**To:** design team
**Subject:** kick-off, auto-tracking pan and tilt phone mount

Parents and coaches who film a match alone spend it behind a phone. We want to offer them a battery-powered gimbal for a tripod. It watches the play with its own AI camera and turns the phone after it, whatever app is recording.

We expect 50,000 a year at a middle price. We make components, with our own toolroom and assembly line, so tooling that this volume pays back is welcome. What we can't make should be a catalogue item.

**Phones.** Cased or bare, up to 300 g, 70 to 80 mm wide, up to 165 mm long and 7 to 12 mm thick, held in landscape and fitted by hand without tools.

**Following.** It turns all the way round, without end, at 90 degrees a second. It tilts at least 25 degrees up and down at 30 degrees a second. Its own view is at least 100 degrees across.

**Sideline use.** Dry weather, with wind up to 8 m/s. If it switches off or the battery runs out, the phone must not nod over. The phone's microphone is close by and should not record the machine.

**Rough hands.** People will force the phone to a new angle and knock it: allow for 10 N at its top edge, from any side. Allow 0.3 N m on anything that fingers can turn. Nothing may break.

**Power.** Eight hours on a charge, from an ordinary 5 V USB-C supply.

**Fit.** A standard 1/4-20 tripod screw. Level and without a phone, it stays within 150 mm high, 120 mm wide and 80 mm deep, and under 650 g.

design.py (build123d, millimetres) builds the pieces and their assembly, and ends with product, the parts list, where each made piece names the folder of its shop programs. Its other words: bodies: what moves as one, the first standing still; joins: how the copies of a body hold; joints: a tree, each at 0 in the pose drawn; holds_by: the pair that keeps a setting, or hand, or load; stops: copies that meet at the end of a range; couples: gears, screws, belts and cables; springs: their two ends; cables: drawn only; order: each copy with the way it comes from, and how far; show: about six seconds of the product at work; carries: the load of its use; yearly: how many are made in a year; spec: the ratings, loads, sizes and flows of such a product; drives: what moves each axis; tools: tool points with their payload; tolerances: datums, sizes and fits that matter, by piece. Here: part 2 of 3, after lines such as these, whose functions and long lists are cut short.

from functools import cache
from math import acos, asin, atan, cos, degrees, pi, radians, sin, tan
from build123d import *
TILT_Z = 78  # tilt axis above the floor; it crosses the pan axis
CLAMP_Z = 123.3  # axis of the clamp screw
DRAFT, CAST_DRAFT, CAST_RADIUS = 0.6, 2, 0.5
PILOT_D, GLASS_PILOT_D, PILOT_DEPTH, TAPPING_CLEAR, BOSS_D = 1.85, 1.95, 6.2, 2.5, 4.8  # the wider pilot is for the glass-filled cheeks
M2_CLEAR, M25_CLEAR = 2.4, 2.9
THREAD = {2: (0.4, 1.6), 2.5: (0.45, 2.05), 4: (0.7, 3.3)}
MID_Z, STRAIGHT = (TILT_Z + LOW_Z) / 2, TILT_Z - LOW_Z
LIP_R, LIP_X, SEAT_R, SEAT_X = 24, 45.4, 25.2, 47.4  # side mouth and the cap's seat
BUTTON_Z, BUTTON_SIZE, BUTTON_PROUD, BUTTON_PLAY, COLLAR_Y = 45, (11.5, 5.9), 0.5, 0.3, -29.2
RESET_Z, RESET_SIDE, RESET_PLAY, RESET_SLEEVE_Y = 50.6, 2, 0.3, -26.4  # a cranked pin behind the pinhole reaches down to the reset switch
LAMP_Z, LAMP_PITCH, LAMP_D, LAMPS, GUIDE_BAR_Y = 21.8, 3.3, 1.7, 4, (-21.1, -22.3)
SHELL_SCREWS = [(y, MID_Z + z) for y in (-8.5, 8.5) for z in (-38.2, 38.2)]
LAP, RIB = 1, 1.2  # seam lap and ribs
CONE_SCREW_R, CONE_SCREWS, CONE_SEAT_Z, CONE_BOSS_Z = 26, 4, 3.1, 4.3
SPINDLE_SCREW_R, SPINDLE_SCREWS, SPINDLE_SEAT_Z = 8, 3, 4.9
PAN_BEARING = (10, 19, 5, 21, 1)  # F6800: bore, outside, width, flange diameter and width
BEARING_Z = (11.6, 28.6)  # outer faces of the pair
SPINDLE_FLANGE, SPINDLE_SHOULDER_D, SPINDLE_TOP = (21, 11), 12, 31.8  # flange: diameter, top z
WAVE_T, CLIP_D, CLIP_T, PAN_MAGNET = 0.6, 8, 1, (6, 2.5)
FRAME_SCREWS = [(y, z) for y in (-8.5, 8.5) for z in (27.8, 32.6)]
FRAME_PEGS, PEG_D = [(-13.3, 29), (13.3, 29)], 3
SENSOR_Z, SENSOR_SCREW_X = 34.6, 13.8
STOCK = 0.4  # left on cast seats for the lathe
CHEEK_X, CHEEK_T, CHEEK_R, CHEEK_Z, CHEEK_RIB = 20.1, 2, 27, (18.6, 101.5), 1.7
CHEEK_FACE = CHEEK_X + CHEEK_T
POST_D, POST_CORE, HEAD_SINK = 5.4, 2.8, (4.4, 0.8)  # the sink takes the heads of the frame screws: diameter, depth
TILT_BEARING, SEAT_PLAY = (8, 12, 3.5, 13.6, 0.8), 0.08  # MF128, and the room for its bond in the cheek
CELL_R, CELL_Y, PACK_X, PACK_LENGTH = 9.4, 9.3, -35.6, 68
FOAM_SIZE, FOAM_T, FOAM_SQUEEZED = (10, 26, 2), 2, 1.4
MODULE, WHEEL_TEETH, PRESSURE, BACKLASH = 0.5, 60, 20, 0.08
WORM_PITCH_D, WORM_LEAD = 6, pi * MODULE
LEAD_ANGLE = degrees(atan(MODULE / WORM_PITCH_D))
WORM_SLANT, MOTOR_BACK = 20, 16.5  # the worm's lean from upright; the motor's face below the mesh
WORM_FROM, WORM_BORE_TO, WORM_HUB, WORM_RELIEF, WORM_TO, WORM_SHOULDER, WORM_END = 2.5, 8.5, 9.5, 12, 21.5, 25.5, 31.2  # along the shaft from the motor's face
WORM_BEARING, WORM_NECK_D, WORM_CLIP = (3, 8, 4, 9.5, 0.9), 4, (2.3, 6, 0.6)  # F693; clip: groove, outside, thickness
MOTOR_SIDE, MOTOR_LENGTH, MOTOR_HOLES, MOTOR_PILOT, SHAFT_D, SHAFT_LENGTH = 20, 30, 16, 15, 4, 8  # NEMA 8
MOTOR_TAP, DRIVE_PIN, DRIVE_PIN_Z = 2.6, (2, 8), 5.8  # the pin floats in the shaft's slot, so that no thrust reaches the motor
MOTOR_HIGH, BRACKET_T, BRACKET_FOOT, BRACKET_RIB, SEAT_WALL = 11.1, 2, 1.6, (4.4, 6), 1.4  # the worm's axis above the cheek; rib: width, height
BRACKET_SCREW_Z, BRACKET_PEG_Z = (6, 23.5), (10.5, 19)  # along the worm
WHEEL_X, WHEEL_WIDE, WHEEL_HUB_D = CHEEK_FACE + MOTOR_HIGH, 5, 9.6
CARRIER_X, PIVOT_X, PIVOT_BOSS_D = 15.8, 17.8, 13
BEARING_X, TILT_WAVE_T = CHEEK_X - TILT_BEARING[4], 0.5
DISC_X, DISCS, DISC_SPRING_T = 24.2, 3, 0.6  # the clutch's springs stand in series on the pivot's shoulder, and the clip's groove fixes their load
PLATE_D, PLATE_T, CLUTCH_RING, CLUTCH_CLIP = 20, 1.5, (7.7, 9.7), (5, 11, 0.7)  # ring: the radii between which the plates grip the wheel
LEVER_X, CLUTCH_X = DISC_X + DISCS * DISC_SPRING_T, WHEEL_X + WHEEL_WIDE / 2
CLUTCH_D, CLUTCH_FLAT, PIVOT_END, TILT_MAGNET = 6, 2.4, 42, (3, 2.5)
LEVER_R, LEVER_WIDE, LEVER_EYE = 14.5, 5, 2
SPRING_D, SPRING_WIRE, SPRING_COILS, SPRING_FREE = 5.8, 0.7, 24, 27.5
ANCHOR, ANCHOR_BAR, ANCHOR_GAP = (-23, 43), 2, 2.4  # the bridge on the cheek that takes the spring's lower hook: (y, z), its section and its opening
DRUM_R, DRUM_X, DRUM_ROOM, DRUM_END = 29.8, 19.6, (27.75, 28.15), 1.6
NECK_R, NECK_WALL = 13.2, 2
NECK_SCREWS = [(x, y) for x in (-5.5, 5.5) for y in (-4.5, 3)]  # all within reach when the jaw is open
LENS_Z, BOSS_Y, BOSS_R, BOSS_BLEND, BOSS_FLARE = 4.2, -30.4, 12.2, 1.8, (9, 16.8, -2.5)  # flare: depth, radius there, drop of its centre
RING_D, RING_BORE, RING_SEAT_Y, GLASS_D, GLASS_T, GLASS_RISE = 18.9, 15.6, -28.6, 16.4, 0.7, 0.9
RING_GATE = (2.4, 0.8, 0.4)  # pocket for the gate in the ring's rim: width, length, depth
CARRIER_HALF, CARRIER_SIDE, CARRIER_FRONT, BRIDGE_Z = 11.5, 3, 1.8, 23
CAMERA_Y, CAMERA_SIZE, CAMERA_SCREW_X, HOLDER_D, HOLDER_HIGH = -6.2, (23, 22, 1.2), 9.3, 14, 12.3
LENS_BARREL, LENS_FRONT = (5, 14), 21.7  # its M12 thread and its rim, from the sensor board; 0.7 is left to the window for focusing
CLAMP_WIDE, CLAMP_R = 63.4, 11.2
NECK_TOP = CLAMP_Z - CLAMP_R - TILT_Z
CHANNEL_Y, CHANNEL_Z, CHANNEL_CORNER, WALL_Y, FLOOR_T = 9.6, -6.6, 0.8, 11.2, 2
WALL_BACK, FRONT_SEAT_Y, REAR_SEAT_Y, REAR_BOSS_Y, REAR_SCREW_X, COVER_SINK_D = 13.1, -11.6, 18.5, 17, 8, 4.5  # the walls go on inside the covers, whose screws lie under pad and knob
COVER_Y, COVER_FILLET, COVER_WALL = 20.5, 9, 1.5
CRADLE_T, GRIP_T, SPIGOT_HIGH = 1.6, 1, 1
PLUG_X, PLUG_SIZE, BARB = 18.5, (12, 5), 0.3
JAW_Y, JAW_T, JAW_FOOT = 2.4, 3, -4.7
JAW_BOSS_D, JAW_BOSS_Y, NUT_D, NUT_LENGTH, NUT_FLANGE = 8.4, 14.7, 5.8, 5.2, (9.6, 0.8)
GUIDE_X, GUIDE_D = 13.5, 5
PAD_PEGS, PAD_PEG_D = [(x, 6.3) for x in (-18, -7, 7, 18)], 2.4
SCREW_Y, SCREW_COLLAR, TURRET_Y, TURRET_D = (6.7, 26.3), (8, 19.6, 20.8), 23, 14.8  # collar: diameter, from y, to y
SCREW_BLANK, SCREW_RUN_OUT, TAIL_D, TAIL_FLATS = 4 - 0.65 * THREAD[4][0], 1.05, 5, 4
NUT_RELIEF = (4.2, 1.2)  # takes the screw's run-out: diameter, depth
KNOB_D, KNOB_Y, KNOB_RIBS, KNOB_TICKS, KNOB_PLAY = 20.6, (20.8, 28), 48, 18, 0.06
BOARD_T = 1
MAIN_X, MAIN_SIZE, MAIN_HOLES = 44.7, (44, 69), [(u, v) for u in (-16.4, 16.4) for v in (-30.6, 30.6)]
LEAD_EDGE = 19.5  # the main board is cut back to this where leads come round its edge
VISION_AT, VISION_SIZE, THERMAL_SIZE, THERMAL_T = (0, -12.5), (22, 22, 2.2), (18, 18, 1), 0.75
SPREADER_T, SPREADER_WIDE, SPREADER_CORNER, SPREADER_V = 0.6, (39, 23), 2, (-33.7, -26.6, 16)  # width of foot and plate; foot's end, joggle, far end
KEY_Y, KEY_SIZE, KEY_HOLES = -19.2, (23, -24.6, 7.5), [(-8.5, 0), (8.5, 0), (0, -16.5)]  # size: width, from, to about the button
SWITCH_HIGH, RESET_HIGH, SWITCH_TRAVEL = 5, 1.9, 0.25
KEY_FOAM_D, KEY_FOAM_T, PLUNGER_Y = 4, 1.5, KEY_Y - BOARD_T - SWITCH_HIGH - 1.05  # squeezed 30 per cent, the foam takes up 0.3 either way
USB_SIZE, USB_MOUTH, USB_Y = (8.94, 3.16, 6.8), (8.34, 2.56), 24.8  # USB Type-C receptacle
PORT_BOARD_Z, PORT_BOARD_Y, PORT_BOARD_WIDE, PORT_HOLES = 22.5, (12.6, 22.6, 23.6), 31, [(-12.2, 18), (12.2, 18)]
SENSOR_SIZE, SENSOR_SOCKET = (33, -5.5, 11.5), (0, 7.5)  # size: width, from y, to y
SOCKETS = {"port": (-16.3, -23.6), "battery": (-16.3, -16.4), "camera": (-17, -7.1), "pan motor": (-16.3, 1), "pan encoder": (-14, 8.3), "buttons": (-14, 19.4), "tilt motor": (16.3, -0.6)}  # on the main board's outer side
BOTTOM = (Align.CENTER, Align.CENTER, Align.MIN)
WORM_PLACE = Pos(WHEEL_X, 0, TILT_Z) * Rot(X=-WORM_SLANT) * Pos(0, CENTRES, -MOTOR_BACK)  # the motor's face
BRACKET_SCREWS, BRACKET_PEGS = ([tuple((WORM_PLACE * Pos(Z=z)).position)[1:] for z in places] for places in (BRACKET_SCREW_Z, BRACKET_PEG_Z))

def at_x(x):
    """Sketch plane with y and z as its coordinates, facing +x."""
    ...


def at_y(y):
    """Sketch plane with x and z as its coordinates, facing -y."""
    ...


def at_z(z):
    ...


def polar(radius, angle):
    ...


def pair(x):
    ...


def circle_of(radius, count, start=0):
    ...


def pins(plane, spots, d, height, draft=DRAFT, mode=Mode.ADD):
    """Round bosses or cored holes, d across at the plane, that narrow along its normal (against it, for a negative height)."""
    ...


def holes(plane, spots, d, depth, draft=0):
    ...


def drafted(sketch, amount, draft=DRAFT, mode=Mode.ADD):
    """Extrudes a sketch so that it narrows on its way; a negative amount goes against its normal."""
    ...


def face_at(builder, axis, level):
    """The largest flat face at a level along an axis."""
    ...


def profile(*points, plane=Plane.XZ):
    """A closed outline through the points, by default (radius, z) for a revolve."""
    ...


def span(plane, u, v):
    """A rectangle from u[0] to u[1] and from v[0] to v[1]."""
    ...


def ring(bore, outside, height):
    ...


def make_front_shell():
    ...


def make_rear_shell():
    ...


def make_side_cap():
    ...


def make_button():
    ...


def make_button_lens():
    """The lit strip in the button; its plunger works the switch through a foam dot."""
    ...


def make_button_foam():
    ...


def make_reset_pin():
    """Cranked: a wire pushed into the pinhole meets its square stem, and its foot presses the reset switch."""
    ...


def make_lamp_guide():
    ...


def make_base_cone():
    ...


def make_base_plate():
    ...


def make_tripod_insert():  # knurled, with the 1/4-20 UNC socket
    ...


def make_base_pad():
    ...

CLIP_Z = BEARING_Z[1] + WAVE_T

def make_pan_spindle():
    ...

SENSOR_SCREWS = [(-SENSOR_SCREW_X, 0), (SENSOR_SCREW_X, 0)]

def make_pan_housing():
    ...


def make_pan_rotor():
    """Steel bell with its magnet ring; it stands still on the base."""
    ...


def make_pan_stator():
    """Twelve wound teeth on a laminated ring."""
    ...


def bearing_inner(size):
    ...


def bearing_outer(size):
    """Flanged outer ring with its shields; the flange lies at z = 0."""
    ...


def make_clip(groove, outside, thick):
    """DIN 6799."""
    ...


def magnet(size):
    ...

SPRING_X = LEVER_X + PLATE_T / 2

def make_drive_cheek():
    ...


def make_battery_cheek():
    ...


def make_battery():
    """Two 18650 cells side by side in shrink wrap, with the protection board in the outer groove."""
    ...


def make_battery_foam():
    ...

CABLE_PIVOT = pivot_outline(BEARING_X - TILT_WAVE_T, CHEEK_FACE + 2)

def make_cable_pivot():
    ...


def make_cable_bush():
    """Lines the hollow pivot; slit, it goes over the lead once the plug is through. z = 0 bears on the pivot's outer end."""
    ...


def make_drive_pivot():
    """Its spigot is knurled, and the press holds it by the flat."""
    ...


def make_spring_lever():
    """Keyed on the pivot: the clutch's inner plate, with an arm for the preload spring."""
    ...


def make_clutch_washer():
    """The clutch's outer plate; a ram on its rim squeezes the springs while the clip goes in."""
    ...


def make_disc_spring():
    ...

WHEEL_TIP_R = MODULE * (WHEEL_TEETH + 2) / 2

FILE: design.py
@cache
def wheel_blank():
    """Hub, web, the ring that the clutch grips, and the rim; z = 0 is the middle of the teeth."""
    half, bore, hub, rim, (inner, outer) = WHEEL_WIDE / 2, CLUTCH_D / 2 + 0.025, WHEEL_HUB_D / 2, WHEEL_TIP_R - 3, CLUTCH_RING
    foot = LEVER_X + PLATE_T - WHEEL_X
    with BuildPart() as blank:
        revolve(profile((bore, -half), (hub, -half), (hub + 0.1, -1), (inner - 0.1, -1), (inner, foot), (outer, foot), (outer + 0.1, -1), (rim - 0.1, -1), (rim, -half), (WHEEL_TIP_R, -half), (WHEEL_TIP_R + 0.04, 0),
                        (WHEEL_TIP_R, half), (rim, half), (rim - 0.1, 1), (outer + 0.1, 1), (outer, half), (inner, half), (inner - 0.1, 1), (hub + 0.1, 1), (hub, half - 0.3), (bore, half - 0.3)))
        fillet([edge for edge in blank.edges().filter_by(GeomType.CIRCLE).filter_by_position(Axis.Z, -1.01, 1.01) if edge.radius < rim], 0.5)
    return blank.part


def wheel_section():
    """Involute teeth, with a gap centred on +x."""
    pitch, root = MODULE * WHEEL_TEETH / 2, MODULE * (WHEEL_TEETH - 2.5) / 2
    base = pitch * cos(radians(PRESSURE))
    involute = lambda r: degrees(tan(acos(base / r)) - acos(base / r))
    gap = lambda r: degrees((WORM_LEAD / 2 + BACKLASH) / 2 / pitch) + involute(r) - involute(pitch)
    step, radii = 360 / WHEEL_TEETH, (root, pitch, WHEEL_TIP_R)
    with BuildSketch() as section:
        with BuildLine():
            for k in range(WHEEL_TEETH):
                rising, falling = ([polar(r, (k + n) * step + way * gap(r)) for r in radii[::way]] for n, way in ((0, 1), (1, -1)))
                Line(polar(root, k * step - gap(root)), rising[0])
                ThreePointArc(*rising)
                Line(rising[-1], falling[0])
                ThreePointArc(*falling)
        make_face()
    return section.face()


@cache
def make_worm_wheel():
    twist = degrees(WHEEL_WIDE * tan(radians(LEAD_ANGLE)) / (MODULE * WHEEL_TEETH / 2))
    teeth = Solid.extrude_linear_with_rotation(Pos(Z=-WHEEL_WIDE / 2) * Rot(Z=-twist / 2) * wheel_section(), (0, 0, 0), (0, 0, WHEEL_WIDE), twist)
    with BuildPart() as core:
        add(wheel_blank())
        pins(at_z(-10), [(0, 0)], 2 * WHEEL_TIP_R - 4, 20, 0, Mode.INTERSECT)
    with BuildPart() as wheel:
        add(teeth)
        holes(at_z(-10), [(0, 0)], 2 * WHEEL_TIP_R - 4, 20)
        add(core.part)
    return wheel.part


WORM_D, WORM_ROOT_D = WORM_PITCH_D + 2 * MODULE, WORM_PITCH_D - 2.5 * MODULE
WORM_GROOVE = WORM_LEAD / 2 - 2.5 * MODULE * tan(radians(PRESSURE))  # its width at the root
WORM_CLIP_Z = WORM_SHOULDER + WORM_BEARING[2]
WORM_OUTLINE = [(WORM_BEARING[0] - 0.6, WORM_END), (WORM_BEARING[0] - 0.01, WORM_END - 0.3), (WORM_BEARING[0] - 0.01, WORM_SHOULDER), (WORM_NECK_D, WORM_SHOULDER), (WORM_NECK_D, WORM_TO),
                (WORM_D - 1, WORM_TO), (WORM_D, WORM_TO - 0.5)]  # (diameter, z) from the journal's end to the thread


@cache
def make_worm():
    """Single start, right-handed, with a journal for its own bearing; z = 0 is the motor's face, and a ridge faces -y at the mesh."""
    root, out, relief = WORM_ROOT_D / 2, WORM_D / 2 + 0.1, WORM_ROOT_D / 2 - 0.1
    wide = WORM_GROOVE / 2 + (out - root) * tan(radians(PRESSURE))
    with BuildPart() as turn:
        section = profile((root, -WORM_GROOVE / 2), (out, -wide), (out, wide), (root, WORM_GROOVE / 2))
        with BuildLine() as path:
            Helix(WORM_LEAD, WORM_LEAD, WORM_PITCH_D / 2)
        sweep(section, path.line, is_frenet=True)
    with BuildPart() as worm:
        revolve(profile((0, WORM_END), *[(d / 2, z) for d, z in WORM_OUTLINE], (WORM_D / 2, WORM_RELIEF), (relief, WORM_RELIEF), (relief, WORM_HUB), (WORM_D / 2, WORM_HUB), (WORM_D / 2, WORM_FROM),
                        (SHAFT_D / 2 + 0.3, WORM_FROM), (SHAFT_D / 2 + 0.01, WORM_FROM + 0.3), (SHAFT_D / 2 + 0.01, WORM_BORE_TO), (0, WORM_BORE_TO)))
        revolve(span(Plane.XZ, (WORM_CLIP[0] / 2, WORM_D), (WORM_CLIP_Z, WORM_CLIP_Z + WORM_CLIP[2] + 0.05)), mode=Mode.SUBTRACT)
        holes(at_x(-WORM_D), [(0, DRIVE_PIN_Z)], DRIVE_PIN[0] - 0.01, 2 * WORM_D)
        for k in range(-4, 4):
            add(Pos(Z=MOTOR_BACK + k * WORM_LEAD) * Rot(Z=90) * turn.part, mode=Mode.SUBTRACT)
    return worm.part


MOTOR_SCREWS = [(x, y) for x in (-MOTOR_HOLES / 2, MOTOR_HOLES / 2) for y in (-MOTOR_HOLES / 2, MOTOR_HOLES / 2)]


@cache
def make_tilt_motor():
    with BuildPart() as motor:
        with BuildSketch() as frame:
            Rectangle(MOTOR_SIDE, MOTOR_SIDE)
            chamfer(frame.vertices(), 1)
        extrude(amount=-MOTOR_LENGTH)
        with BuildSketch(at_z(-7)) as corners:
            with PolarLocations(MOTOR_SIDE * 0.7, 4, 45):
                Rectangle(4, 8)
        extrude(corners.sketch, 15 - MOTOR_LENGTH, mode=Mode.SUBTRACT)
        pins(Plane.XY, [(0, 0)], MOTOR_PILOT, 1.5, 0)
        holes(at_z(1.5), [(0, 0)], SHAFT_D + 0.1, -MOTOR_LENGTH + 1)
        holes(Plane.XY, MOTOR_SCREWS, 2, -MOTOR_TAP)
    return motor.part


@cache
def make_tilt_shaft():
    with BuildPart() as shaft:
        pins(at_z(2.6 - MOTOR_LENGTH), [(0, 0)], SHAFT_D - 0.01, MOTOR_LENGTH + SHAFT_LENGTH - 2.6, 0)
        chamfer(shaft.edges().sort_by(Axis.Z)[-1], 0.3)
        extrude(span(at_z(DRIVE_PIN_Z - DRIVE_PIN[0]), (-SHAFT_D, SHAFT_D), (-DRIVE_PIN[0] / 2 - 0.04, DRIVE_PIN[0] / 2 + 0.04)), SHAFT_LENGTH, mode=Mode.SUBTRACT)
    return shaft.part


BRACKET_HALF, SEAT_HALF, FLANGE_Z = MOTOR_SIDE / 2 + 0.3, WORM_BEARING[1] / 2 + SEAT_WALL, WORM_SHOULDER + WORM_BEARING[4]


def bracket_back(x):
    """The motor wall's drafted back, which the motor's screws bear on."""
    return BRACKET_T - x * tan(radians(DRAFT))


def bracket_bores():
    """The motor's pilot and screw holes, and the worm bearing's seat: one core forms them, so that they are in line."""
    with BuildPart() as bores:
        pins(Plane.XY, [(0, 0)], MOTOR_PILOT + 0.05, BRACKET_T + 0.2, 0)
        pins(Plane.XY, MOTOR_SCREWS, M2_CLEAR, BRACKET_T + 0.2, 0)
        pins(Plane.XY, [(0, 0)], WORM_BEARING[3] + 0.3, FLANGE_Z, 0)
        pins(Plane.XY, [(0, 0)], WORM_BEARING[1] + SEAT_PLAY, WORM_CLIP_Z + 0.2, 0)
    return bores.part


@cache
def make_motor_bracket():
    """Holds motor and worm in line, in the motor's coordinates; two pegs in the cheek fix the distance to the wheel."""
    foot, (rib_wide, rib_high), lean = at_x(-MOTOR_HIGH), BRACKET_RIB, tan(radians(DRAFT))
    with BuildPart() as motor_wall:
        drafted(span(foot, (-BRACKET_HALF - 0.2, BRACKET_HALF + 0.2), (-1, bracket_back(-MOTOR_HIGH))), MOTOR_HIGH + BRACKET_HALF)
        split(bisect_by=Plane.XY)
    with BuildPart() as seat_wall:
        drafted(span(foot, (-SEAT_HALF - 1, SEAT_HALF + 1), (FLANGE_Z - 0.2, WORM_CLIP_Z)), MOTOR_HIGH + SEAT_HALF)
        with BuildSketch(at_z(WORM_SHOULDER)):
            Circle(SEAT_HALF)
            add(profile((0, -SEAT_HALF), (0, SEAT_HALF), (-MOTOR_HIGH, SEAT_HALF + MOTOR_HIGH * lean), (-MOTOR_HIGH, -SEAT_HALF - MOTOR_HIGH * lean), plane=Plane.XY))
        extrude(amount=WORM_BEARING[2], mode=Mode.INTERSECT)
    with BuildPart() as bracket:
        add([motor_wall.part, seat_wall.part])
        drafted(span(foot, (-SEAT_HALF, SEAT_HALF), (1, FLANGE_Z + 1)), BRACKET_FOOT)
        drafted(span(foot, (-rib_wide / 2, rib_wide / 2), (1, FLANGE_Z + 1)), rib_high)
        pins(foot, [(0, z) for z in BRACKET_PEG_Z], PEG_D, 0.2 - CHEEK_T, 0)
        chamfer(bracket.faces().group_by(Axis.X)[0].edges(), 0.3)
        holes(foot, [(0, z) for z in BRACKET_SCREW_Z], GLASS_PILOT_D, rib_high, DRAFT)
        add(bracket_bores(), mode=Mode.SUBTRACT)
    return bracket.part


SPRING_WAY = Vector(0, -LEVER_R - ANCHOR[0], TILT_Z - ANCHOR[1]).normalized()
SPRING_FROM = Vector(SPRING_X, *ANCHOR) - SPRING_WAY * (ANCHOR_BAR / 2 + SPRING_WIRE)  # the middle of each hook's wire, under the bridge and in the lever's eye
SPRING_TO = Vector(SPRING_X, -LEVER_R, TILT_Z) - SPRING_WAY * (LEVER_EYE / 2 - SPRING_WIRE * 2 / 3)


@cache
def make_preload_spring():
    """Pulls the head forward, harder the more it looks up (0.02, 0.09 and 0.15 N m), so that the wheel stays on one flank with the phone on."""
    return ring(SPRING_D - 2 * SPRING_WIRE, SPRING_D, (SPRING_TO - SPRING_FROM).length)


# ---- Head, about the tilt axis
def drum_room():
    with BuildPart() as room:
        revolve(profile((DRUM_END - DRUM_X, 0), (DRUM_END - DRUM_X, DRUM_ROOM[0]), (DRUM_X, DRUM_ROOM[1]), (DRUM_X, 0), plane=Plane.XY), Axis.X)
    return room.part


def neck_room():
    with BuildPart() as room:
        pins(at_z(NECK_TOP), [(0, 0)], 2 * (NECK_R - NECK_WALL), -12, 1)
        pins(at_x(-DRUM_X), [(0, 0)], 2 * DRUM_R, 2 * DRUM_X, 0, Mode.SUBTRACT)
    return room.part


@cache
def make_head_shell():
    depth, flare_r, drop = BOSS_FLARE
    with BuildPart() as shell:
        pins(at_x(-DRUM_X), [(0, 0)], 2 * DRUM_R, 2 * DRUM_X, 0)
        with BuildSketch(at_y(BOSS_Y)), Locations((0, LENS_Z)):
            Circle(BOSS_R)
        with BuildSketch(at_y(BOSS_Y + depth)), Locations((0, LENS_Z + drop)):
            Circle(flare_r)
        loft(ruled=True)
        fillet(shell.edges(Select.NEW), BOSS_BLEND)
        pins(at_z(NECK_TOP), [(0, 0)], 2 * NECK_R, -12, 0)
        add(neck_room(), mode=Mode.SUBTRACT)
        pins(at_z(NECK_TOP), NECK_SCREWS, BOSS_D + 0.2, -6.5, -DRAFT)
        add(drum_room(), mode=Mode.SUBTRACT)
        holes(at_z(NECK_TOP), NECK_SCREWS, M25_CLEAR + 0.1, -9, DRAFT)
        for way in (1, -1):  # the neck stays clear of the clamp's covers
            extrude(span(at_z(NECK_TOP), (-NECK_R, NECK_R), (way * (WALL_Y - 0.2), way * (NECK_R + 1))), 0.15, dir=(0, 0, -1), mode=Mode.SUBTRACT)
        holes(at_x(-DRUM_X), [(0, 0)], PIVOT_BOSS_D + 3, DRUM_END)
        holes(at_y(BOSS_Y), [(0, LENS_Z)], RING_D + 0.1, BOSS_Y - RING_SEAT_Y)
        holes(at_y(RING_SEAT_Y), [(0, LENS_Z)], GLASS_D + 0.8, -6, DRAFT)
    return shell.part


CAMERA_SCREWS = [(-CAMERA_SCREW_X, LENS_Z), (CAMERA_SCREW_X, LENS_Z)]


def seat_core(side):
    """A pivot's seat as it is cast, with stock for the reamer."""
    with BuildPart() as core:
        pins(at_x(side * PIVOT_X), [(0, 0)], TILT_BEARING[0] - 2 * STOCK, -side * (PIVOT_X - CARRIER_X + CARRIER_SIDE + 1), 2)
    return core.part


@cache
def carrier_casting():
    half, rear = CARRIER_HALF, at_y(CARRIER_HALF)
    with BuildPart() as carrier:
        with BuildSketch(at_x(-CARRIER_X)) as side:
            add(profile((-half, -half - 0.8), (half, -half), (half, DRUM_R), (-half, DRUM_R), plane=Plane.XY))
            fillet(side.vertices().sort_by_distance((half, -half))[0], 9)
        extrude(amount=2 * CARRIER_X)
        add(drum_room(), mode=Mode.INTERSECT)
        with BuildSketch(rear) as pocket:
            with Locations((0, BRIDGE_Z - 25)):
                RectangleRounded(2 * (CARRIER_X - CARRIER_SIDE), 50, 1.5)
        drafted(pocket.sketch, half - CAMERA_Y, CAST_DRAFT, Mode.SUBTRACT)
        fillet(face_at(carrier, Axis.Y, CAMERA_Y).edges().sort_by(Axis.Z)[1:], CAST_RADIUS)
        with BuildSketch(at_y(CAMERA_Y)) as recess:
            with Locations((0, BRIDGE_Z - 27)):
                RectangleRounded(HOLDER_D + 0.9, 50, 1.5)
        drafted(recess.sketch, CAMERA_Y + half - CARRIER_FRONT, CAST_DRAFT + 1, Mode.SUBTRACT)
        fillet(face_at(carrier, Axis.Y, CARRIER_FRONT - half).edges().sort_by(Axis.Z)[1:], CAST_RADIUS)
        holes(at_y(CAMERA_Y), [(0, LENS_Z)], HOLDER_D + 0.8, half + CAMERA_Y, 3)
        for side in (1, -1):
            pins(at_x(side * CARRIER_X), [(0, 0)], PIVOT_BOSS_D, side * (PIVOT_X - CARRIER_X), 2 * CAST_DRAFT)
            fillet(face_at(carrier, Axis.X, side * CARRIER_X).inner_wires()[0].edges(), CAST_RADIUS)
            add(seat_core(side), mode=Mode.SUBTRACT)
    return carrier.part

@cache
def make_head_carrier():
    with BuildPart() as carrier:
        add(carrier_casting())
        holes(at_x(-PIVOT_X), [(0, 0)], TILT_BEARING[0], 2 * PIVOT_X)
        holes(at_y(CAMERA_Y), CAMERA_SCREWS, 2, 6)
        holes(at_z(DRUM_R), NECK_SCREWS, 2.5, -9)
    return carrier.part


@cache
def make_camera():
    """Sensor board with its M12 x 0.5 lens holder and micro-coaxial socket; z = 0 is the board's front, +z the way it looks."""
    wide, high, thick = CAMERA_SIZE
    with BuildPart() as camera:
        with BuildSketch():
            RectangleRounded(wide, high, 1.5)
        extrude(amount=-thick)
        pins(Plane.XY, [(0, 0)], HOLDER_D, HOLDER_HIGH, 0)
        holes(at_z(1), [(0, 0)], 12, 15)
        holes(Plane.XY, [(x, 0) for x, _ in CAMERA_SCREWS], M2_CLEAR, -thick)
        extrude(span(at_z(-thick), (1, 4), (-LENS_Z - 4.5, -LENS_Z + 4.5)), -1.5)
    return camera.part


@cache
def make_lens():
    front, (start, end) = LENS_FRONT, LENS_BARREL
    with BuildPart() as lens:
        with BuildSketch(Plane.XZ):
            with BuildLine():
                Polyline((0, start), (6, start), (6, end), (GLASS_D / 2, end + 2), (GLASS_D / 2, front), (7, front), (7, front - 0.3), (5.6, front - 0.3), (5.6, front - 0.6), (4.2, front - 0.6), (4.2, front - 0.9), (3.4, front - 0.9))
                TangentArc((0, front + 0.1), (3.4, front - 0.9), tangent=(1, 0))
                Line((0, front + 0.1), (0, start))
            make_face()
        revolve()
        with Locations(*[(x, 0, front) for x, _ in pair(GLASS_D / 2)]):  # for the hollow key that focuses it; the ring hides them
            Box(1.6, 1.5, 1.6, mode=Mode.SUBTRACT)
    return lens.part


@cache
def make_lens_ring():
    high = RING_SEAT_Y - BOSS_Y - 0.1
    with BuildPart() as bezel:
        revolve(profile((GLASS_D / 2 + 0.06, 0), (RING_D / 2, 0), (RING_D / 2 - 0.02, high), (RING_BORE / 2 + 0.5, high), (RING_BORE / 2, GLASS_T + 0.4), (RING_BORE / 2, GLASS_T), (GLASS_D / 2 + 0.05, GLASS_T)))
        wide, long, deep = RING_GATE
        extrude(span(Plane.XY, (-wide / 2, wide / 2), (-RING_D, deep - RING_D / 2)), long, mode=Mode.SUBTRACT)
    return bezel.part


@cache
def make_front_glass():
    rim = RING_BORE / 2 - 0.1
    with BuildPart() as glass:
        with BuildSketch(Plane.XZ):
            with BuildLine():
                TangentArc((0, GLASS_T + GLASS_RISE), (rim, GLASS_T), tangent=(1, 0))
                Polyline((rim, GLASS_T), (GLASS_D / 2, GLASS_T), (GLASS_D / 2, 0), (rim, 0))
                TangentArc((0, GLASS_RISE), (rim, 0), tangent=(1, 0))
                Line((0, GLASS_RISE), (0, GLASS_T + GLASS_RISE))
            make_face()
        revolve()
    return glass.part


# ---- Clamp, about the screw's axis
def pill(y, less=0, above=None):
    """The clamp's section at y, made smaller all round, and cut off below a height."""
    with BuildSketch(at_y(y)) as section:
        SlotOverall(CLAMP_WIDE - 2 * less, 2 * (CLAMP_R - less))
        if above is not None:
            add(span(Plane.XY, (-40, 40), (-20, above)), mode=Mode.SUBTRACT)
    return section.sketch


def channel(less=0, top=CLAMP_R + 1):
    lean = (top - CHANNEL_Z) * tan(radians(DRAFT))
    with BuildPart() as room:
        extrude(profile((less - CHANNEL_Y, CHANNEL_Z), (CHANNEL_Y - less, CHANNEL_Z), (CHANNEL_Y - less + lean, top), (less - CHANNEL_Y - lean, top), plane=Plane.YZ), 45, both=True)
        fillet(room.edges().filter_by(Axis.X).group_by(Axis.Z)[0], CHANNEL_CORNER)
    return room.part


def plugs(z, play=0):
    with BuildSketch(at_z(z)) as slots:
        with Locations((-PLUG_X, 0), (PLUG_X, 0)):
            SlotOverall(PLUG_SIZE[0] + play, PLUG_SIZE[1] + play, rotation=90)
    return slots.sketch


@cache
def make_clamp_body():
    with BuildPart() as body:
        extrude(pill(WALL_Y), 2 * WALL_Y)
        add(channel(), mode=Mode.SUBTRACT)
        holes(at_z(CHANNEL_Z), NECK_SCREWS, 5.5, FLOOR_T - CLAMP_R - CHANNEL_Z, 1)  # the floor is left solid, as it carries the clamping force
        extrude(plugs(CHANNEL_Z, -2 * BARB), FLOOR_T - CLAMP_R - CHANNEL_Z, mode=Mode.SUBTRACT)
        for way in (1, -1):  # the walls' backs, which locate the covers
            drafted(pill(way * WALL_Y, COVER_WALL + 0.1), way * (WALL_Y - WALL_BACK), 6)
        pins(at_y(WALL_BACK), pair(REAR_SCREW_X), BOSS_D, WALL_BACK - REAR_BOSS_Y)
        spigot = NECK_R - NECK_WALL - 0.1
        revolve(span(Plane.XZ, (spigot - RIB, spigot), (-CLAMP_R - SPIGOT_HIGH, -CLAMP_R)))
        pins(at_z(-CLAMP_R), [(0, 0)], 3, -SPIGOT_HIGH)  # pad for the sprue
        holes(at_z(-CLAMP_R), NECK_SCREWS, M25_CLEAR, FLOOR_T)
        extrude(plugs(-CLAMP_R), FLOOR_T, mode=Mode.SUBTRACT)
        holes(at_y(WALL_Y), [(0, 0)], JAW_BOSS_D + 0.2, 2)
        holes(at_y(WALL_BACK), [(0, 0)], NUT_FLANGE[0] + 0.4, WALL_BACK - WALL_Y)
        holes(at_y(WALL_BACK), pair(GUIDE_X), GUIDE_D + 0.25, 4, DRAFT)
        holes(at_y(REAR_BOSS_Y), pair(REAR_SCREW_X), GLASS_PILOT_D, PILOT_DEPTH - 0.4, DRAFT)
        holes(at_y(FRONT_SEAT_Y), pair(GUIDE_X), COVER_SINK_D, -3, -DRAFT)  # in line with the guide holes, which pass core pin and driver
        holes(at_y(FRONT_SEAT_Y), pair(GUIDE_X), TAPPING_CLEAR, 2)
    return body.part


def cover_body(less=0):
    """The pillow at the clamp's rear, whole or as the room inside it."""
    with BuildPart() as body:
        extrude(pill(WALL_Y, less), COVER_Y - WALL_Y - less, dir=(0, 1, 0))
        fillet(body.faces().sort_by(Axis.Y)[-1].edges(), COVER_FILLET - less)
    return body.part


def cover(y, spots, boss_d):
    """The pillow's shell, with two bosses that end at y."""
    with BuildPart() as bosses:
        pins(at_y(y), spots, boss_d, y - COVER_Y + COVER_WALL / 2, -DRAFT)
    with BuildPart() as shell:
        add(cover_body())
        add(cover_body(COVER_WALL), mode=Mode.SUBTRACT)
        add(bosses.part)
    return shell.part


@cache
def make_front_cover():
    with BuildPart() as shell:
        add(cover(WALL_BACK, pair(GUIDE_X), BOSS_D - 0.4))
        holes(at_y(WALL_BACK), pair(GUIDE_X), PILOT_D, WALL_BACK - COVER_Y + COVER_WALL, DRAFT)
    return shell.part


@cache
def make_rear_cover():
    """Takes the screw's thrust, and hands it to the body through two screws close beside the collar."""
    with BuildPart() as shell:
        add(cover(REAR_BOSS_Y, pair(REAR_SCREW_X), COVER_SINK_D + 1.2))
        pins(at_y(TURRET_Y), [(0, 0)], TURRET_D, TURRET_Y - COVER_Y + 1.5 * COVER_WALL, -1)  # under the knob
        holes(at_y(SCREW_COLLAR[1] + 0.3), [(0, 0)], NUT_FLANGE[0] + 0.4, 6, -1)
        holes(at_y(SCREW_COLLAR[2]), [(0, 0)], SCREW_COLLAR[0] + 0.4, 2, -1)
        holes(at_y(TURRET_Y), [(0, 0)], TAIL_D + 0.2, 3)
        holes(at_y(REAR_SEAT_Y), pair(REAR_SCREW_X), COVER_SINK_D, -5, -DRAFT)
        holes(at_y(REAR_SEAT_Y), pair(REAR_SCREW_X), TAPPING_CLEAR, 2)
    return shell.part


@cache
def make_jaw():
    back = JAW_Y + JAW_T
    with BuildPart() as jaw:
        drafted(pill(JAW_Y, 0.3, JAW_FOOT), -JAW_T, 1)
        fillet([edge for edge in jaw.edges().filter_by_position(Axis.Z, JAW_FOOT - 1, JAW_FOOT + 1) if edge.length < 2 * JAW_T], 1.4)
        pins(at_y(back), [(0, 0)], JAW_BOSS_D, back - JAW_BOSS_Y)
        pins(at_y(back), pair(GUIDE_X), GUIDE_D, back - JAW_BOSS_Y)  # guide pins
        chamfer(jaw.faces().group_by(Axis.Y)[-1].edges(), 0.3)
        holes(at_y(JAW_Y), [(0, 0)], 4.6, JAW_Y - JAW_BOSS_Y + NUT_LENGTH + 0.5, DRAFT)
        holes(at_y(JAW_BOSS_Y), [(0, 0)], NUT_D - 0.04, NUT_LENGTH + 0.5, DRAFT)
        holes(at_y(JAW_BOSS_Y), [(0, 0)], NUT_D + 0.3, 0.5, 30)
        holes(at_y(JAW_Y), pair(GUIDE_X), GUIDE_D / 2, -2 * JAW_T, DRAFT)
        holes(at_y(JAW_Y), PAD_PEGS, PAD_PEG_D, -JAW_T)
        holes(at_y(back), PAD_PEGS, PAD_PEG_D + 3 * BARB, JAW_T / 2, DRAFT)
    return jaw.part


@cache
def make_jaw_pad():
    with BuildPart() as pad:
        extrude(pill(JAW_Y, 0.8, JAW_FOOT + 0.4), GRIP_T)
        fillet(pad.edges().filter_by(Axis.Y).group_by(Axis.Z)[0], 1)
        fillet(pad.faces().sort_by(Axis.Y)[0].edges(), 0.5)
        pins(at_y(JAW_Y), PAD_PEGS, PAD_PEG_D, -JAW_T / 2, 0)  # barbed pegs
        pins(at_y(JAW_Y + JAW_T / 2), PAD_PEGS, PAD_PEG_D + 2 * BARB, 0.3 - JAW_T / 2, 20)
    return pad.part


@cache
def make_cradle_pad():
    """Lines the channel's floor and front wall; two barbed plugs button it into the floor."""
    front, top, rear, slope = -CHANNEL_Y, CHANNEL_Z + CRADLE_T, CHANNEL_Y - 0.9, tan(radians(DRAFT))
    lean = (CLAMP_R - CHANNEL_Z) * slope
    with BuildPart() as pad:
        extrude(profile((front, CHANNEL_Z), (rear, CHANNEL_Z), (rear, top), (front + GRIP_T - CRADLE_T * slope, top), (front + GRIP_T - lean, CLAMP_R), (front - lean, CLAMP_R), plane=Plane.YZ), 40, both=True)
        fillet(pad.edges().filter_by(Axis.X).group_by(Axis.Z)[0].sort_by(Axis.Y)[0], CHANNEL_CORNER)
        extrude(pill(WALL_Y, 0.3), 2 * WALL_Y, mode=Mode.INTERSECT)
        extrude(plugs(CHANNEL_Z, -2 * BARB), FLOOR_T - CLAMP_R - CHANNEL_Z)
        drafted(plugs(FLOOR_T - CLAMP_R), 0.1 - FLOOR_T, 3)
        with BuildSketch(at_z(CHANNEL_Z)) as notch, Locations((0, rear)):  # passes the clamp screw's tip
            RectangleRounded(5, 2 * (rear - SCREW_Y[0] + 0.4), 1)
        extrude(notch.sketch, CRADLE_T, mode=Mode.SUBTRACT)
    return pad.part


@cache
def make_clamp_nut():  # M4 left-hand, knurled and heat-set; its flange is the jaw's stop both ways
    flange_d, flange_t = NUT_FLANGE
    with BuildPart() as nut:
        revolve(profile((2, -NUT_LENGTH), (NUT_D / 2 - 0.3, -NUT_LENGTH), (NUT_D / 2, 0.3 - NUT_LENGTH), (NUT_D / 2, 0), (flange_d / 2, 0), (flange_d / 2, flange_t), (2, flange_t)))
        holes(at_z(flange_t), [(0, 0)], NUT_RELIEF[0], -NUT_RELIEF[1])
    return nut.part


@cache
def make_clamp_screw():  # M4 left-hand, with a thrust collar and a square for the knob
    (tip, tail), (collar_d, under, over) = SCREW_Y, SCREW_COLLAR
    blank, thread_end = SCREW_BLANK / 2, under - SCREW_RUN_OUT
    with BuildPart() as screw:
        revolve(profile((0, tip), (1.6, tip), (2, tip + 0.4), (2, thread_end), (blank, thread_end), (blank, under), (collar_d / 2, under), (collar_d / 2, over), (TAIL_D / 2, over), (TAIL_D / 2, tail - 0.3), (TAIL_D / 2 - 0.3, tail), (0, tail)))
        with BuildSketch(at_z(TURRET_Y)) as flats:
            Circle(TAIL_D)
            Rectangle(TAIL_FLATS, TAIL_FLATS, mode=Mode.SUBTRACT)
        extrude(flats.sketch, tail, mode=Mode.SUBTRACT)
    return screw.part


@cache
def make_knob():
    """z = 0 is its rim, +z its face."""
    high, radius, skin, hub_z = KNOB_Y[1] - KNOB_Y[0], KNOB_D / 2, 1.5, TURRET_Y + 0.15 - KNOB_Y[0]
    with BuildPart() as knob:
        with BuildSketch() as knurl:
            add(profile(*[polar(radius - 0.4 * (k % 3 == 2), 360 * (k + 0.5) / (3 * KNOB_RIBS)) for k in range(3 * KNOB_RIBS)], plane=Plane.XY))
        loft([knurl.face(), Pos(Z=high) * knurl.face().scale(0.985)], ruled=True)
        revolve(profile((radius - 1, high), (radius + 1, high), (radius + 1, high - 2)), mode=Mode.SUBTRACT)
        holes(Plane.XY, [(0, 0)], KNOB_D - 2 * skin - 0.8, high - skin, 1)
        pins(at_z(hub_z), [(0, 0)], 8.4, high - skin - hub_z, -1)
        with BuildSketch(at_z(hub_z)) as socket:
            RectangleRounded(TAIL_FLATS + KNOB_PLAY, TAIL_FLATS + KNOB_PLAY, 0.6)
        extrude(socket.sketch, high - skin - hub_z, mode=Mode.SUBTRACT)
        with BuildSketch(at_z(high)) as dial:
            Circle(6)
            Circle(5.7, mode=Mode.SUBTRACT)
            for k in range(KNOB_TICKS):
                with PolarLocations(7.8, 1, 90 + 360 * k / KNOB_TICKS):
                    SlotOverall(*((2.2, 0.8) if k % 3 == 0 else (1.7, 0.35)))
        extrude(dial.sketch, -0.2, mode=Mode.SUBTRACT)
    return knob.part


# ---- Boards and what sits on them
def bare_board(outline, spots, d):
    with BuildPart() as board:
        extrude(outline, BOARD_T, dir=(0, 0, 1))
        holes(Plane.XY, spots, d, BOARD_T)
    return board.part


def main_outline():
    with BuildSketch() as outline:
        SlotOverall(STRAIGHT + 2 * (LIP_R - 0.3), 2 * (LIP_R - 0.3), rotation=90)
        add(span(Plane.XY, (-LEAD_EDGE, MAIN_SIZE[0] / 2), (-MAIN_SIZE[1] / 2, MAIN_SIZE[1] / 2)), mode=Mode.INTERSECT)
        with Locations((LEAD_EDGE + 3, SOCKETS["tilt motor"][1])):
            RectangleRounded(6, 7, 1.5, mode=Mode.SUBTRACT)
    return outline.sketch


def port_outline():
    (near, far, nose), half = PORT_BOARD_Y, PORT_BOARD_WIDE / 2
    return profile((-half, near), (half, near), (half, far), (8, far), (7, nose), (-7, nose), (-8, far), (-half, far), plane=Plane.XY)


def rounded_outline(wide, low, high):
    with BuildSketch() as outline, Locations((0, (low + high) / 2)):
        RectangleRounded(wide, high - low, 1.5)
    return outline.sketch


@cache
def make_main_board():
    return bare_board(main_outline(), MAIN_HOLES, TAPPING_CLEAR)


@cache
def make_port_board():
    return bare_board(port_outline(), PORT_HOLES, M2_CLEAR)


@cache
def make_button_board():
    return bare_board(rounded_outline(*KEY_SIZE), KEY_HOLES, TAPPING_CLEAR)


@cache
def make_sensor_board():
    return bare_board(rounded_outline(*SENSOR_SIZE), SENSOR_SCREWS, M2_CLEAR)


@cache
def make_vision_module():
    wide, long, high = VISION_SIZE
    with BuildPart() as module:
        Box(wide, long, 0.8, align=BOTTOM)
        Box(wide - 2, long - 2, high, align=BOTTOM)
    return module.part


@cache
def make_thermal_pad():
    with BuildPart() as pad:
        with BuildSketch():
            RectangleRounded(*THERMAL_SIZE)
        extrude(amount=THERMAL_T)
    return pad.part


SPREADER_RISE = VISION_SIZE[2] + THERMAL_T - 0.25


def spreader_outline(shift=0):
    """Seen from above; shift: how far the foot lies further off in the flat."""
    (foot, step, end), (ears, wide) = SPREADER_V, SPREADER_WIDE
    with BuildSketch() as outline:
        with Locations((0, (foot + step - 1) / 2 - shift)):
            RectangleRounded(ears, step - 1 - foot, 3)
        with Locations((0, (foot - shift + end) / 2)):
            RectangleRounded(wide, end - foot + shift, SPREADER_CORNER)
    return outline.sketch


@cache
def make_heat_spreader():
    """A joggled plate in the main board's coordinates, which leaves the sockets free; z = 0 lies on the board."""
    (foot, step, end), t, rise = SPREADER_V, SPREADER_T, SPREADER_RISE
    with BuildPart() as plate:
        with BuildSketch(Plane.YZ) as section:
            add(profile((foot, 0), (step + t, 0), (step + t, rise), (end, rise), (end, rise + t), (step, rise + t), (step, t), (foot, t), plane=Plane.XY))
            for corner, radius in (((step + t, 0), 2 * t), ((step, t), t), ((step + t, rise), t), ((step, rise + t), 2 * t)):
                fillet(section.vertices().sort_by_distance(corner)[0], radius)
        extrude(amount=SPREADER_WIDE[0] / 2, both=True)
        extrude(spreader_outline(), rise + t, dir=(0, 0, 1), mode=Mode.INTERSECT)
        holes(Plane.XY, [spot for spot in MAIN_HOLES if spot[1] < 0], TAPPING_CLEAR, t)
    return plate.part


@cache
def make_usb_socket():
    """USB Type-C receptacle with its tongue; the mouth lies at y = 0 and faces +y."""
    wide, high, long = USB_SIZE
    with BuildPart() as socket:
        with BuildSketch(Plane.XZ):
            RectangleRounded(wide, high, 1.4)
        extrude(amount=long)
        with BuildSketch(Plane.XZ):
            RectangleRounded(*USB_MOUTH, 1.15)
        extrude(amount=long - 0.6, mode=Mode.SUBTRACT)
        extrude(span(at_y(-1.2), (-3.35, 3.35), (-0.35, 0.35)), long - 1.2)
    return socket.part


@cache
def make_switch():
    with BuildPart() as switch:
        Box(6, 6, 3.5, align=BOTTOM)
        holes(at_z(3.5), [(0, 0)], 3.6, -1.5 - SWITCH_TRAVEL)
    return switch.part


@cache
def make_switch_stem():
    with BuildPart() as stem:
        pins(at_z(2), [(0, 0)], 3.5, SWITCH_HIGH - 2, 0)
    return stem.part


@cache
def make_reset_switch():
    with BuildPart() as switch:
        Box(4.2, 2.8, 1.4, align=BOTTOM)
        holes(at_z(1.4), [(0, 0)], 1.7, -0.3)
        holes(at_z(1.2), [(0, 0)], 2.2, -0.3 - SWITCH_TRAVEL)
    return switch.part


@cache
def make_reset_stem():
    with BuildPart() as stem:
        pins(at_z(0.9), [(0, 0)], 2.1, 0.3, 0)
        pins(at_z(1.2), [(0, 0)], 1.6, RESET_HIGH - 1.2, 0)
    return stem.part


# ---- Standard parts
@cache
def make_screw(d, length, head_d, head_high, point=0):
    """Pan head with a cross recess; point: the length of a thread-forming tip."""
    tip = [(0.2, -length), (d / 2, point - length)] if point else [(d / 2 - 0.25, -length), (d / 2, 0.25 - length)]
    with BuildPart() as screw:
        revolve(profile((0, -length), *tip, (d / 2, 0), (head_d / 2, 0), (head_d / 2, 0.45 * head_high), (0.43 * head_d, 0.8 * head_high), (0.3 * head_d, head_high), (0, head_high)))
        with BuildSketch(at_z(head_high)):
            Rectangle(0.5 * head_d, 0.12 * head_d)
            Rectangle(0.12 * head_d, 0.5 * head_d)
        extrude(amount=-0.6 * head_high, mode=Mode.SUBTRACT)
    return screw.part


@cache
def make_dowel(d, length):
    with BuildPart() as dowel:
        pins(Plane.XY, [(0, 0)], d, length, 0)
        chamfer(dowel.edges().filter_by(GeomType.CIRCLE), d / 10)
    return dowel.part


def places(plane, spots, flip=False):
    """Places on a plane with z along its normal, or against it."""
    return [plane.location * Pos(*spot) * Rot(X=180 * flip) for spot in spots]


if __name__ == "__main__":
    head, clamp = Pos(Z=TILT_Z), Pos(Z=CLAMP_Z)
    right = lambda x: head * at_x(x).location
    left = lambda x: head * at_x(-x).location * Rot(X=180)
    sight = lambda y: Pos(Z=TILT_Z + LENS_Z) * at_y(y).location
    rearward = lambda y: clamp * Pos(Y=y) * Rot(X=-90)
    main = Pos(Z=MID_Z) * at_x(MAIN_X).location
    keys = Pos(Z=BUTTON_Z) * at_y(KEY_Y).location
    m2_short, m2_middle, m2 = (make_screw(2, length, 4, 1.6) for length in (3, 4, 5))
    m25, m25_long, tapping = make_screw(2.5, 6, 5, 2.1), make_screw(2.5, 12, 5, 2.1), make_screw(2.2, 6.5, 4.2, 1.8, 1.75)
    pan_inner, pan_outer, tilt_inner, tilt_outer = bearing_inner(PAN_BEARING), bearing_outer(PAN_BEARING), bearing_inner(TILT_BEARING), bearing_outer(TILT_BEARING)
    pan_bearings, tilt_bearings = [Pos(Z=BEARING_Z[0]), Pos(Z=BEARING_Z[1]) * Rot(X=180)], [right(BEARING_X), left(BEARING_X)]
    assembly = Compound(children=[
        Pos() * make_base_plate(),  # Base plate-1
        Pos() * make_base_cone(),  # Base cone-1
        Pos() * make_base_pad(),  # Base pad-1
        Pos() * make_tripod_insert(),  # Tripod insert-1
        Pos() * make_pan_rotor(),  # Pan rotor-1
        Pos() * make_pan_spindle(),  # Pan spindle-1
        *[place * m25 for place in places(at_z(SPINDLE_SEAT_Z), circle_of(SPINDLE_SCREW_R, SPINDLE_SCREWS, 90), True)],  # Spindle screw, thread lock
        *[place * tapping for place in places(at_z(CONE_SEAT_Z), circle_of(CONE_SCREW_R, CONE_SCREWS, 45), True)],  # Cone screw
        *[place * pan_inner for place in pan_bearings],  # Pan bearing inner ring
        *[place * pan_outer for place in pan_bearings],  # Pan bearing outer ring
        Pos(Z=BEARING_Z[1]) * ring(PAN_BEARING[0] + 0.2, 12.8, WAVE_T),  # Pan wave washer-1
        Pos(Z=CLIP_Z) * make_clip(CLIP_D, 2 * CLIP_D, CLIP_T),  # Spindle clip-1
        Pos(Z=SPINDLE_TOP - PAN_MAGNET[1]) * magnet(PAN_MAGNET),  # Pan encoder magnet-1
        Pos() * make_pan_housing(),  # Pan housing-1
        Pos() * make_pan_stator(),  # Pan stator-1
        Pos(Z=SENSOR_Z) * make_sensor_board(),  # Pan encoder board-1
        *[place * m2 for place in places(at_z(SENSOR_Z + BOARD_T), SENSOR_SCREWS)],  # Encoder screw
        Pos(Z=PORT_BOARD_Z) * make_port_board(),  # Port board-1
        Pos(0, USB_Y, PORT_BOARD_Z + BOARD_T + USB_SIZE[1] / 2) * make_usb_socket(),  # USB-C socket-1
        *[place * m2_short for place in places(at_z(PORT_BOARD_Z + BOARD_T), PORT_HOLES)],  # Port screw
        Pos() * make_drive_cheek(),  # Drive cheek-1
        Pos() * make_battery_cheek(),  # Battery cheek-1
        *[place * m2 for side in (1, -1) for place in places(at_x(side * (CHEEK_FACE - HEAD_SINK[1])), FRAME_SCREWS, side < 0)],  # Cheek screw
        *[place * tilt_inner for place in tilt_bearings],  # Tilt bearing inner ring
        *[place * tilt_outer for place in tilt_bearings],  # Tilt bearing outer ring
        left(BEARING_X - TILT_WAVE_T) * ring(TILT_BEARING[0] + 0.1, 10, TILT_WAVE_T),  # Tilt wave washer-1
        Pos(PACK_X, 0, MID_Z - PACK_LENGTH / 2) * make_battery(),  # Battery-1
        *[Pos(PACK_X, 0, MID_Z + z) * make_battery_foam() for z in (-PACK_LENGTH / 2 - FOAM_T, PACK_LENGTH / 2)],  # Battery foam
        head * make_head_carrier(),  # Head carrier-1
        head * make_head_shell(),  # Head shell-1
        sight(CAMERA_Y) * make_camera(),  # Camera-1
        *[head * place * m2 for place in places(at_y(CAMERA_Y + CAMERA_SIZE[2]), CAMERA_SCREWS, True)],  # Camera screw
        sight(CAMERA_Y) * make_lens(),  # Lens-1
        sight(RING_SEAT_Y) * make_front_glass(),  # Front glass-1
        sight(RING_SEAT_Y) * make_lens_ring(),  # Lens ring-1
        right(PIVOT_X) * make_drive_pivot(),  # Drive pivot-1
        left(PIVOT_X) * make_cable_pivot(),  # Cable pivot-1
        left(PIVOT_X + CABLE_PIVOT[-1][1]) * make_cable_bush(),  # Cable bush-1
        *[right(DISC_X + (k + k % 2) * DISC_SPRING_T) * Rot(X=180 * (k % 2)) * make_disc_spring() for k in range(DISCS)],  # Clutch disc spring
        right(LEVER_X) * make_spring_lever(),  # Spring lever-1
        right(WHEEL_X) * Rot(Z=-WORM_SLANT) * make_worm_wheel(),  # Worm wheel-1
        right(CLUTCH_X) * make_clutch_washer(),  # Clutch washer-1
        right(CLUTCH_X + PLATE_T) * Rot(Z=-90) * make_clip(*CLUTCH_CLIP),  # Clutch clip-1
        right(PIVOT_END - TILT_MAGNET[1]) * magnet(TILT_MAGNET),  # Tilt encoder magnet-1
        Plane(SPRING_FROM, (1, 0, 0), SPRING_WAY).location * make_preload_spring(),  # Preload spring-1
        WORM_PLACE * make_tilt_motor(),  # Tilt motor-1
        WORM_PLACE * make_tilt_shaft(),  # Tilt motor shaft-1
        WORM_PLACE * make_worm(),  # Worm-1
        WORM_PLACE * at_x(-DRIVE_PIN[1] / 2).location * Pos(0, DRIVE_PIN_Z) * make_dowel(*DRIVE_PIN),  # Worm pin-1
        WORM_PLACE * Pos(Z=WORM_SHOULDER) * bearing_inner(WORM_BEARING),  # Worm bearing inner ring-1
        WORM_PLACE * Pos(Z=WORM_SHOULDER) * bearing_outer(WORM_BEARING),  # Worm bearing outer ring-1
        WORM_PLACE * Pos(Z=WORM_CLIP_Z) * make_clip(*WORM_CLIP),  # Worm clip-1
        WORM_PLACE * make_motor_bracket(),  # Motor bracket-1
        *[WORM_PLACE * Pos(x, y, bracket_back(x)) * m2_middle for x, y in MOTOR_SCREWS],  # Motor screw, thread lock
        *[place * tapping for place in places(at_x(CHEEK_X), BRACKET_SCREWS, True)],  # Bracket screw
        main * make_main_board(),  # Main board-1
        main * Pos(*VISION_AT, BOARD_T) * make_vision_module(),  # Vision module-1
        main * Pos(*VISION_AT, BOARD_T + VISION_SIZE[2]) * make_thermal_pad(),  # Thermal pad-1
        main * Pos(Z=BOARD_T) * make_heat_spreader(),  # Heat spreader-1
        *[main * Pos(u, v, BOARD_T + SPREADER_T * (v < 0)) * tapping for u, v in MAIN_HOLES],  # Main board screw
        clamp * make_clamp_body(),  # Clamp body-1
        *[clamp * place * m25_long for place in places(at_z(FLOOR_T - CLAMP_R), NECK_SCREWS)],  # Neck screw
        clamp * Rot(Z=180) * make_front_cover(),  # Clamp front cover-1
        clamp * make_rear_cover(),  # Clamp rear cover-1
        *[clamp * place * tapping for place in places(at_y(FRONT_SEAT_Y), pair(GUIDE_X), True) + places(at_y(REAR_SEAT_Y), pair(REAR_SCREW_X), True)],  # Cover screw
        clamp * make_cradle_pad(),  # Cradle pad-1
        clamp * make_jaw(),  # Clamp jaw-1
        clamp * make_jaw_pad(),  # Jaw pad-1
        rearward(JAW_BOSS_Y) * make_clamp_nut(),  # Clamp nut-1
        rearward(0) * make_clamp_screw(),  # Clamp screw-1
        rearward(KNOB_Y[0]) * make_knob(),  # Knob-1
        Pos() * make_front_shell(),  # Front shell-1
        Pos() * make_rear_shell(),  # Rear shell-1
        *[place * tapping for side in (1, -1) for place in places(at_x(side * LIP_X), SHELL_SCREWS, side < 0)],  # Shell screw
        *[Rot(Z=turn) * make_side_cap() for turn in (0, 180)],  # Side cap
        Pos(Z=BUTTON_Z) * make_button(),  # Button-1
        Pos(Z=BUTTON_Z) * make_button_lens(),  # Button lens-1

        Pos(0, PLUNGER_Y, BUTTON_Z) * Rot(X=-90) * make_button_foam(),  # Button foam-1
        Pos(Z=LAMP_Z) * make_lamp_guide(),  # Lamp guide-1
        keys * make_button_board(),  # Button board-1
        keys * Pos(Z=BOARD_T) * make_switch(),  # Push switch-1
        keys * Pos(Z=BOARD_T) * make_switch_stem(),  # Push switch stem-1
        keys * Pos(0, RESET_Z - BUTTON_Z, BOARD_T) * make_reset_switch(),  # Reset switch-1
        keys * Pos(0, RESET_Z - BUTTON_Z, BOARD_T) * make_reset_stem(),  # Reset switch stem-1
        Pos() * make_reset_pin(),  # Reset pin-1
        *[keys * place * tapping for place in places(Plane.XY, KEY_HOLES, True)],  # Button board screw
    ])


# ---- The product
GREY, BLUE_GREY, GREEN = "#6e6e6e paint", "#6f7884 plastic", "#9ccb00 plastic"
UP, DOWN, RIGHT, LEFT, FRONT, REAR = [0, 0, 1], [0, 0, -1], [1, 0, 0], [-1, 0, 0], [0, -1, 0], [0, 1, 0]
WORM_AXIS, WORM_IN, WORM_BACK = ([0, *polar(1, angle - WORM_SLANT)] for angle in (90, 180, 270))
M2, TAPPING = {"bought": "ISO7045 M2x5"}, {"bought": "TAPPING 2.2x6.5"}
PAN_MOTOR = "frameless brushless gimbal motor 3506, 12N14P, 2.6 ohm, 0.1 N m per A"
TILT_MOTOR = "hybrid stepper motor NEMA 8, 20 x 30, 1.8 degrees, 1 A, 2.3 ohm, 0.018 N m, plain 4 mm shaft"
PAN_BALLS, TILT_BALLS, WORM_BALLS = "flanged ball bearing F6800ZZ 10x19x5", "flanged ball bearing MF128ZZ 8x12x3.5", "flanged ball bearing F693ZZ 3x8x4"
SWITCH, SMALL_SWITCH = "tact switch 6 x 6 x 5, 3.5 N, 12 V 50 mA", "tact switch 4.2 x 2.8 x 1.9, 2 N, 12 V 50 mA"


def made(name, material, finish, **more):
    return {name: {"folder": name.lower().replace(" ", "_"), "material": material, "finish": finish, **more}}


def thread(d, start, end, male=False, pitch=None):
    return {"male": male, "d": d, "pitch": pitch or THREAD[d][0], "from": list(start), "to": list(end)}


def copies(name, last, first=1):
    return [f"{name}-{k}" for k in range(first, last + 1)]


def put(names, way=None, travel=20, **more):
    return {"put": [names] if isinstance(names, str) else names, **({"from": way, "travel": travel} if way else {}), **more}


def bearing(joint, k):
    return [f"{joint} bearing inner ring-{k}", f"{joint} bearing outer ring-{k}"]


def lead(d, colours, socket, *way):
    """Cores or sleeved bundles, one above the other, that bend round the main board's edge to one plug; points are (x, y, z, direction), on the body unless a fifth item names another."""
    (u, v), colours = SOCKETS[socket], colours.split()
    side, x, bend = (1 if u > 0 else -1), MAIN_X + BOARD_T + 1.1, 3.1 * d
    points = [*way, (x - bend, side * (LEAD_EDGE - 0.8 + bend), MID_Z + v, RIGHT), (x, side * (LEAD_EDGE - 0.8), MID_Z + v, [0, -side, 0])]
    return [{"d": d, "finish": f"{colour} rubber", "through": [[on[0] if on else "body", [x, y, z + 1.2 * d * (k - (len(colours) - 1) / 2)], along] for x, y, z, along, *on in points]} for k, colour in enumerate(colours)]


product = {
    "name": "Auto-tracking pan-tilt sports camera gimbal with phone clamp",
    "yearly": 50000,
    "pieces": {
        **made("Base plate", "zinc", "zinc"),
        **made("Base cone", "PC-ABS", GREY),
        **made("Base pad", "rubber EPDM", "black rubber"),
        **made("Tripod insert", "brass C360", "brass"),
        **made("Pan spindle", "stainless steel 303", "stainless steel"),
        **made("Pan housing", "aluminium A380", "aluminium"),
        **made("Drive cheek", "PBT-GF30", "black plastic"),
        **made("Battery cheek", "PBT-GF30", "black plastic"),
        **made("Battery foam", "foam", "dark grey foam"),
        **made("Head carrier", "aluminium A380", "aluminium"),
        **made("Head shell", "PC-ABS", "#595959 paint"),
        **made("Lens ring", "PC", "#1e1e1e plastic"),
        **made("Drive pivot", "stainless steel 303", "stainless steel"),
        **made("Cable pivot", "stainless steel 303", "stainless steel"),
        **made("Cable bush", "TPU", "black plastic"),
        **made("Spring lever", "stainless steel 430", "stainless steel"),
        **made("Worm wheel", "acetal (POM)", "white plastic"),
        **made("Clutch washer", "stainless steel 430", "stainless steel"),
        **made("Preload spring", "stainless steel 304", "stainless steel"),
        **made("Worm", "brass C360", "brass"),
        **made("Motor bracket", "PBT-GF30", "black plastic"),
        **made("Heat spreader", "aluminium 1050-H14", "aluminium"),
        **made("Clamp body", "PBT-GF30", GREY),
        **made("Clamp front cover", "PC-ABS", "#808080 paint"),
        **made("Clamp rear cover", "PBT-GF30", GREY),
        **made("Clamp jaw", "PC-ABS", "#5c5c5c plastic"),
        **made("Cradle pad", "TPU", GREEN),
        **made("Jaw pad", "TPU", GREEN),
        **made("Clamp nut", "brass C360", "brass", threads=[thread(4, (0, 0, NUT_FLANGE[1] - NUT_RELIEF[1]), (0, 0, -NUT_LENGTH))]),
        **made("Clamp screw", "cold-heading steel C10C", "zinc steel", threads=[thread(4, (0, 0, SCREW_Y[0]), (0, 0, SCREW_COLLAR[1] - SCREW_RUN_OUT), True)]),
        **made("Knob", "ABS", "#5c5c5c plastic"),
        **made("Front shell", "PC-ABS", BLUE_GREY),
        **made("Rear shell", "PC-ABS", BLUE_GREY),
        **made("Side cap", "PC", "#262626 plastic"),
        **made("Button", "PC", "#858585 plastic"),
        **made("Button lens", "PC", "#b4b4b4 plastic"),
        **made("Button foam", "foam", "dark grey foam"),
        **made("Reset pin", "acetal (POM)", "black plastic"),
        **made("Lamp guide", "PC", "#1fe8d8 plastic"),
        **made("Main board", "FR4", "green"),
        **made("Port board", "FR4", "green"),
        **made("Button board", "FR4", "green"),
        **made("Pan encoder board", "FR4", "green"),
        "Pan rotor": {"bought": PAN_MOTOR, "finish": "blackened steel", "material": "steel", "grams": 22},
        "Pan stator": {"bought": PAN_MOTOR, "finish": "copper", "material": "steel", "grams": 24},
        "Pan bearing inner ring": {"bought": PAN_BALLS, "finish": "steel", "material": "steel", "grams": 1.9},
        "Pan bearing outer ring": {"bought": PAN_BALLS, "finish": "steel", "material": "steel", "grams": 4.2},
        "Pan wave washer": {"bought": "wave spring washer 10.2 x 12.8, free height 1.2", "finish": "steel", "material": "spring steel", "grams": 0.1},
        "Spindle clip": {"bought": "DIN6799 8"},
        "Pan encoder magnet": {"bought": "MAGNET 6x2.5"},  # magnetised across its diameter
        "Tilt encoder magnet": {"bought": "MAGNET 3x2.5"},  # likewise
        "Tilt bearing inner ring": {"bought": TILT_BALLS, "finish": "steel", "material": "steel", "grams": 0.4},
        "Tilt bearing outer ring": {"bought": TILT_BALLS, "finish": "steel", "material": "steel", "grams": 0.8},
        "Tilt wave washer": {"bought": "wave spring washer 8.1 x 10, free height 1", "finish": "steel", "material": "spring steel", "grams": 0.05},
        "Clutch disc spring": {"bought": "disc spring DIN 2093 B 12.5 x 6.2 x 0.5, free height 0.85", "finish": "blackened steel", "material": "spring steel", "grams": 0.4},  # 285 N on greased faces: the wheel slips at 0.5 N m
        "Clutch clip": {"bought": "DIN6799 5"},
        "Worm bearing inner ring": {"bought": WORM_BALLS, "finish": "steel", "material": "steel", "grams": 0.25},  # takes the worm's thrust both ways, 33 N when the clutch slips
        "Worm bearing outer ring": {"bought": WORM_BALLS, "finish": "steel", "material": "steel", "grams": 0.7},
        "Worm clip": {"bought": "DIN6799 2.3"},
        "Worm pin": {"bought": "ISO2338 2x8"},
        "Tilt motor": {"bought": TILT_MOTOR, "finish": "blackened steel", "material": "steel", "grams": 48, "threads": [thread(2, (x, y, 0), (x, y, -MOTOR_TAP)) for x, y in MOTOR_SCREWS]},
        "Tilt motor shaft": {"bought": TILT_MOTOR, "finish": "steel", "material": "steel", "grams": 3.5},  # cut to length and slotted in-house, with the motor's bearing covered against chips
        "Battery": {"bought": "lithium-ion battery pack, two 18650 cells 1S2P, 3.7 V 5.2 Ah, with protection board and NTC thermistor", "finish": "#2a62c4 plastic", "grams": 95},
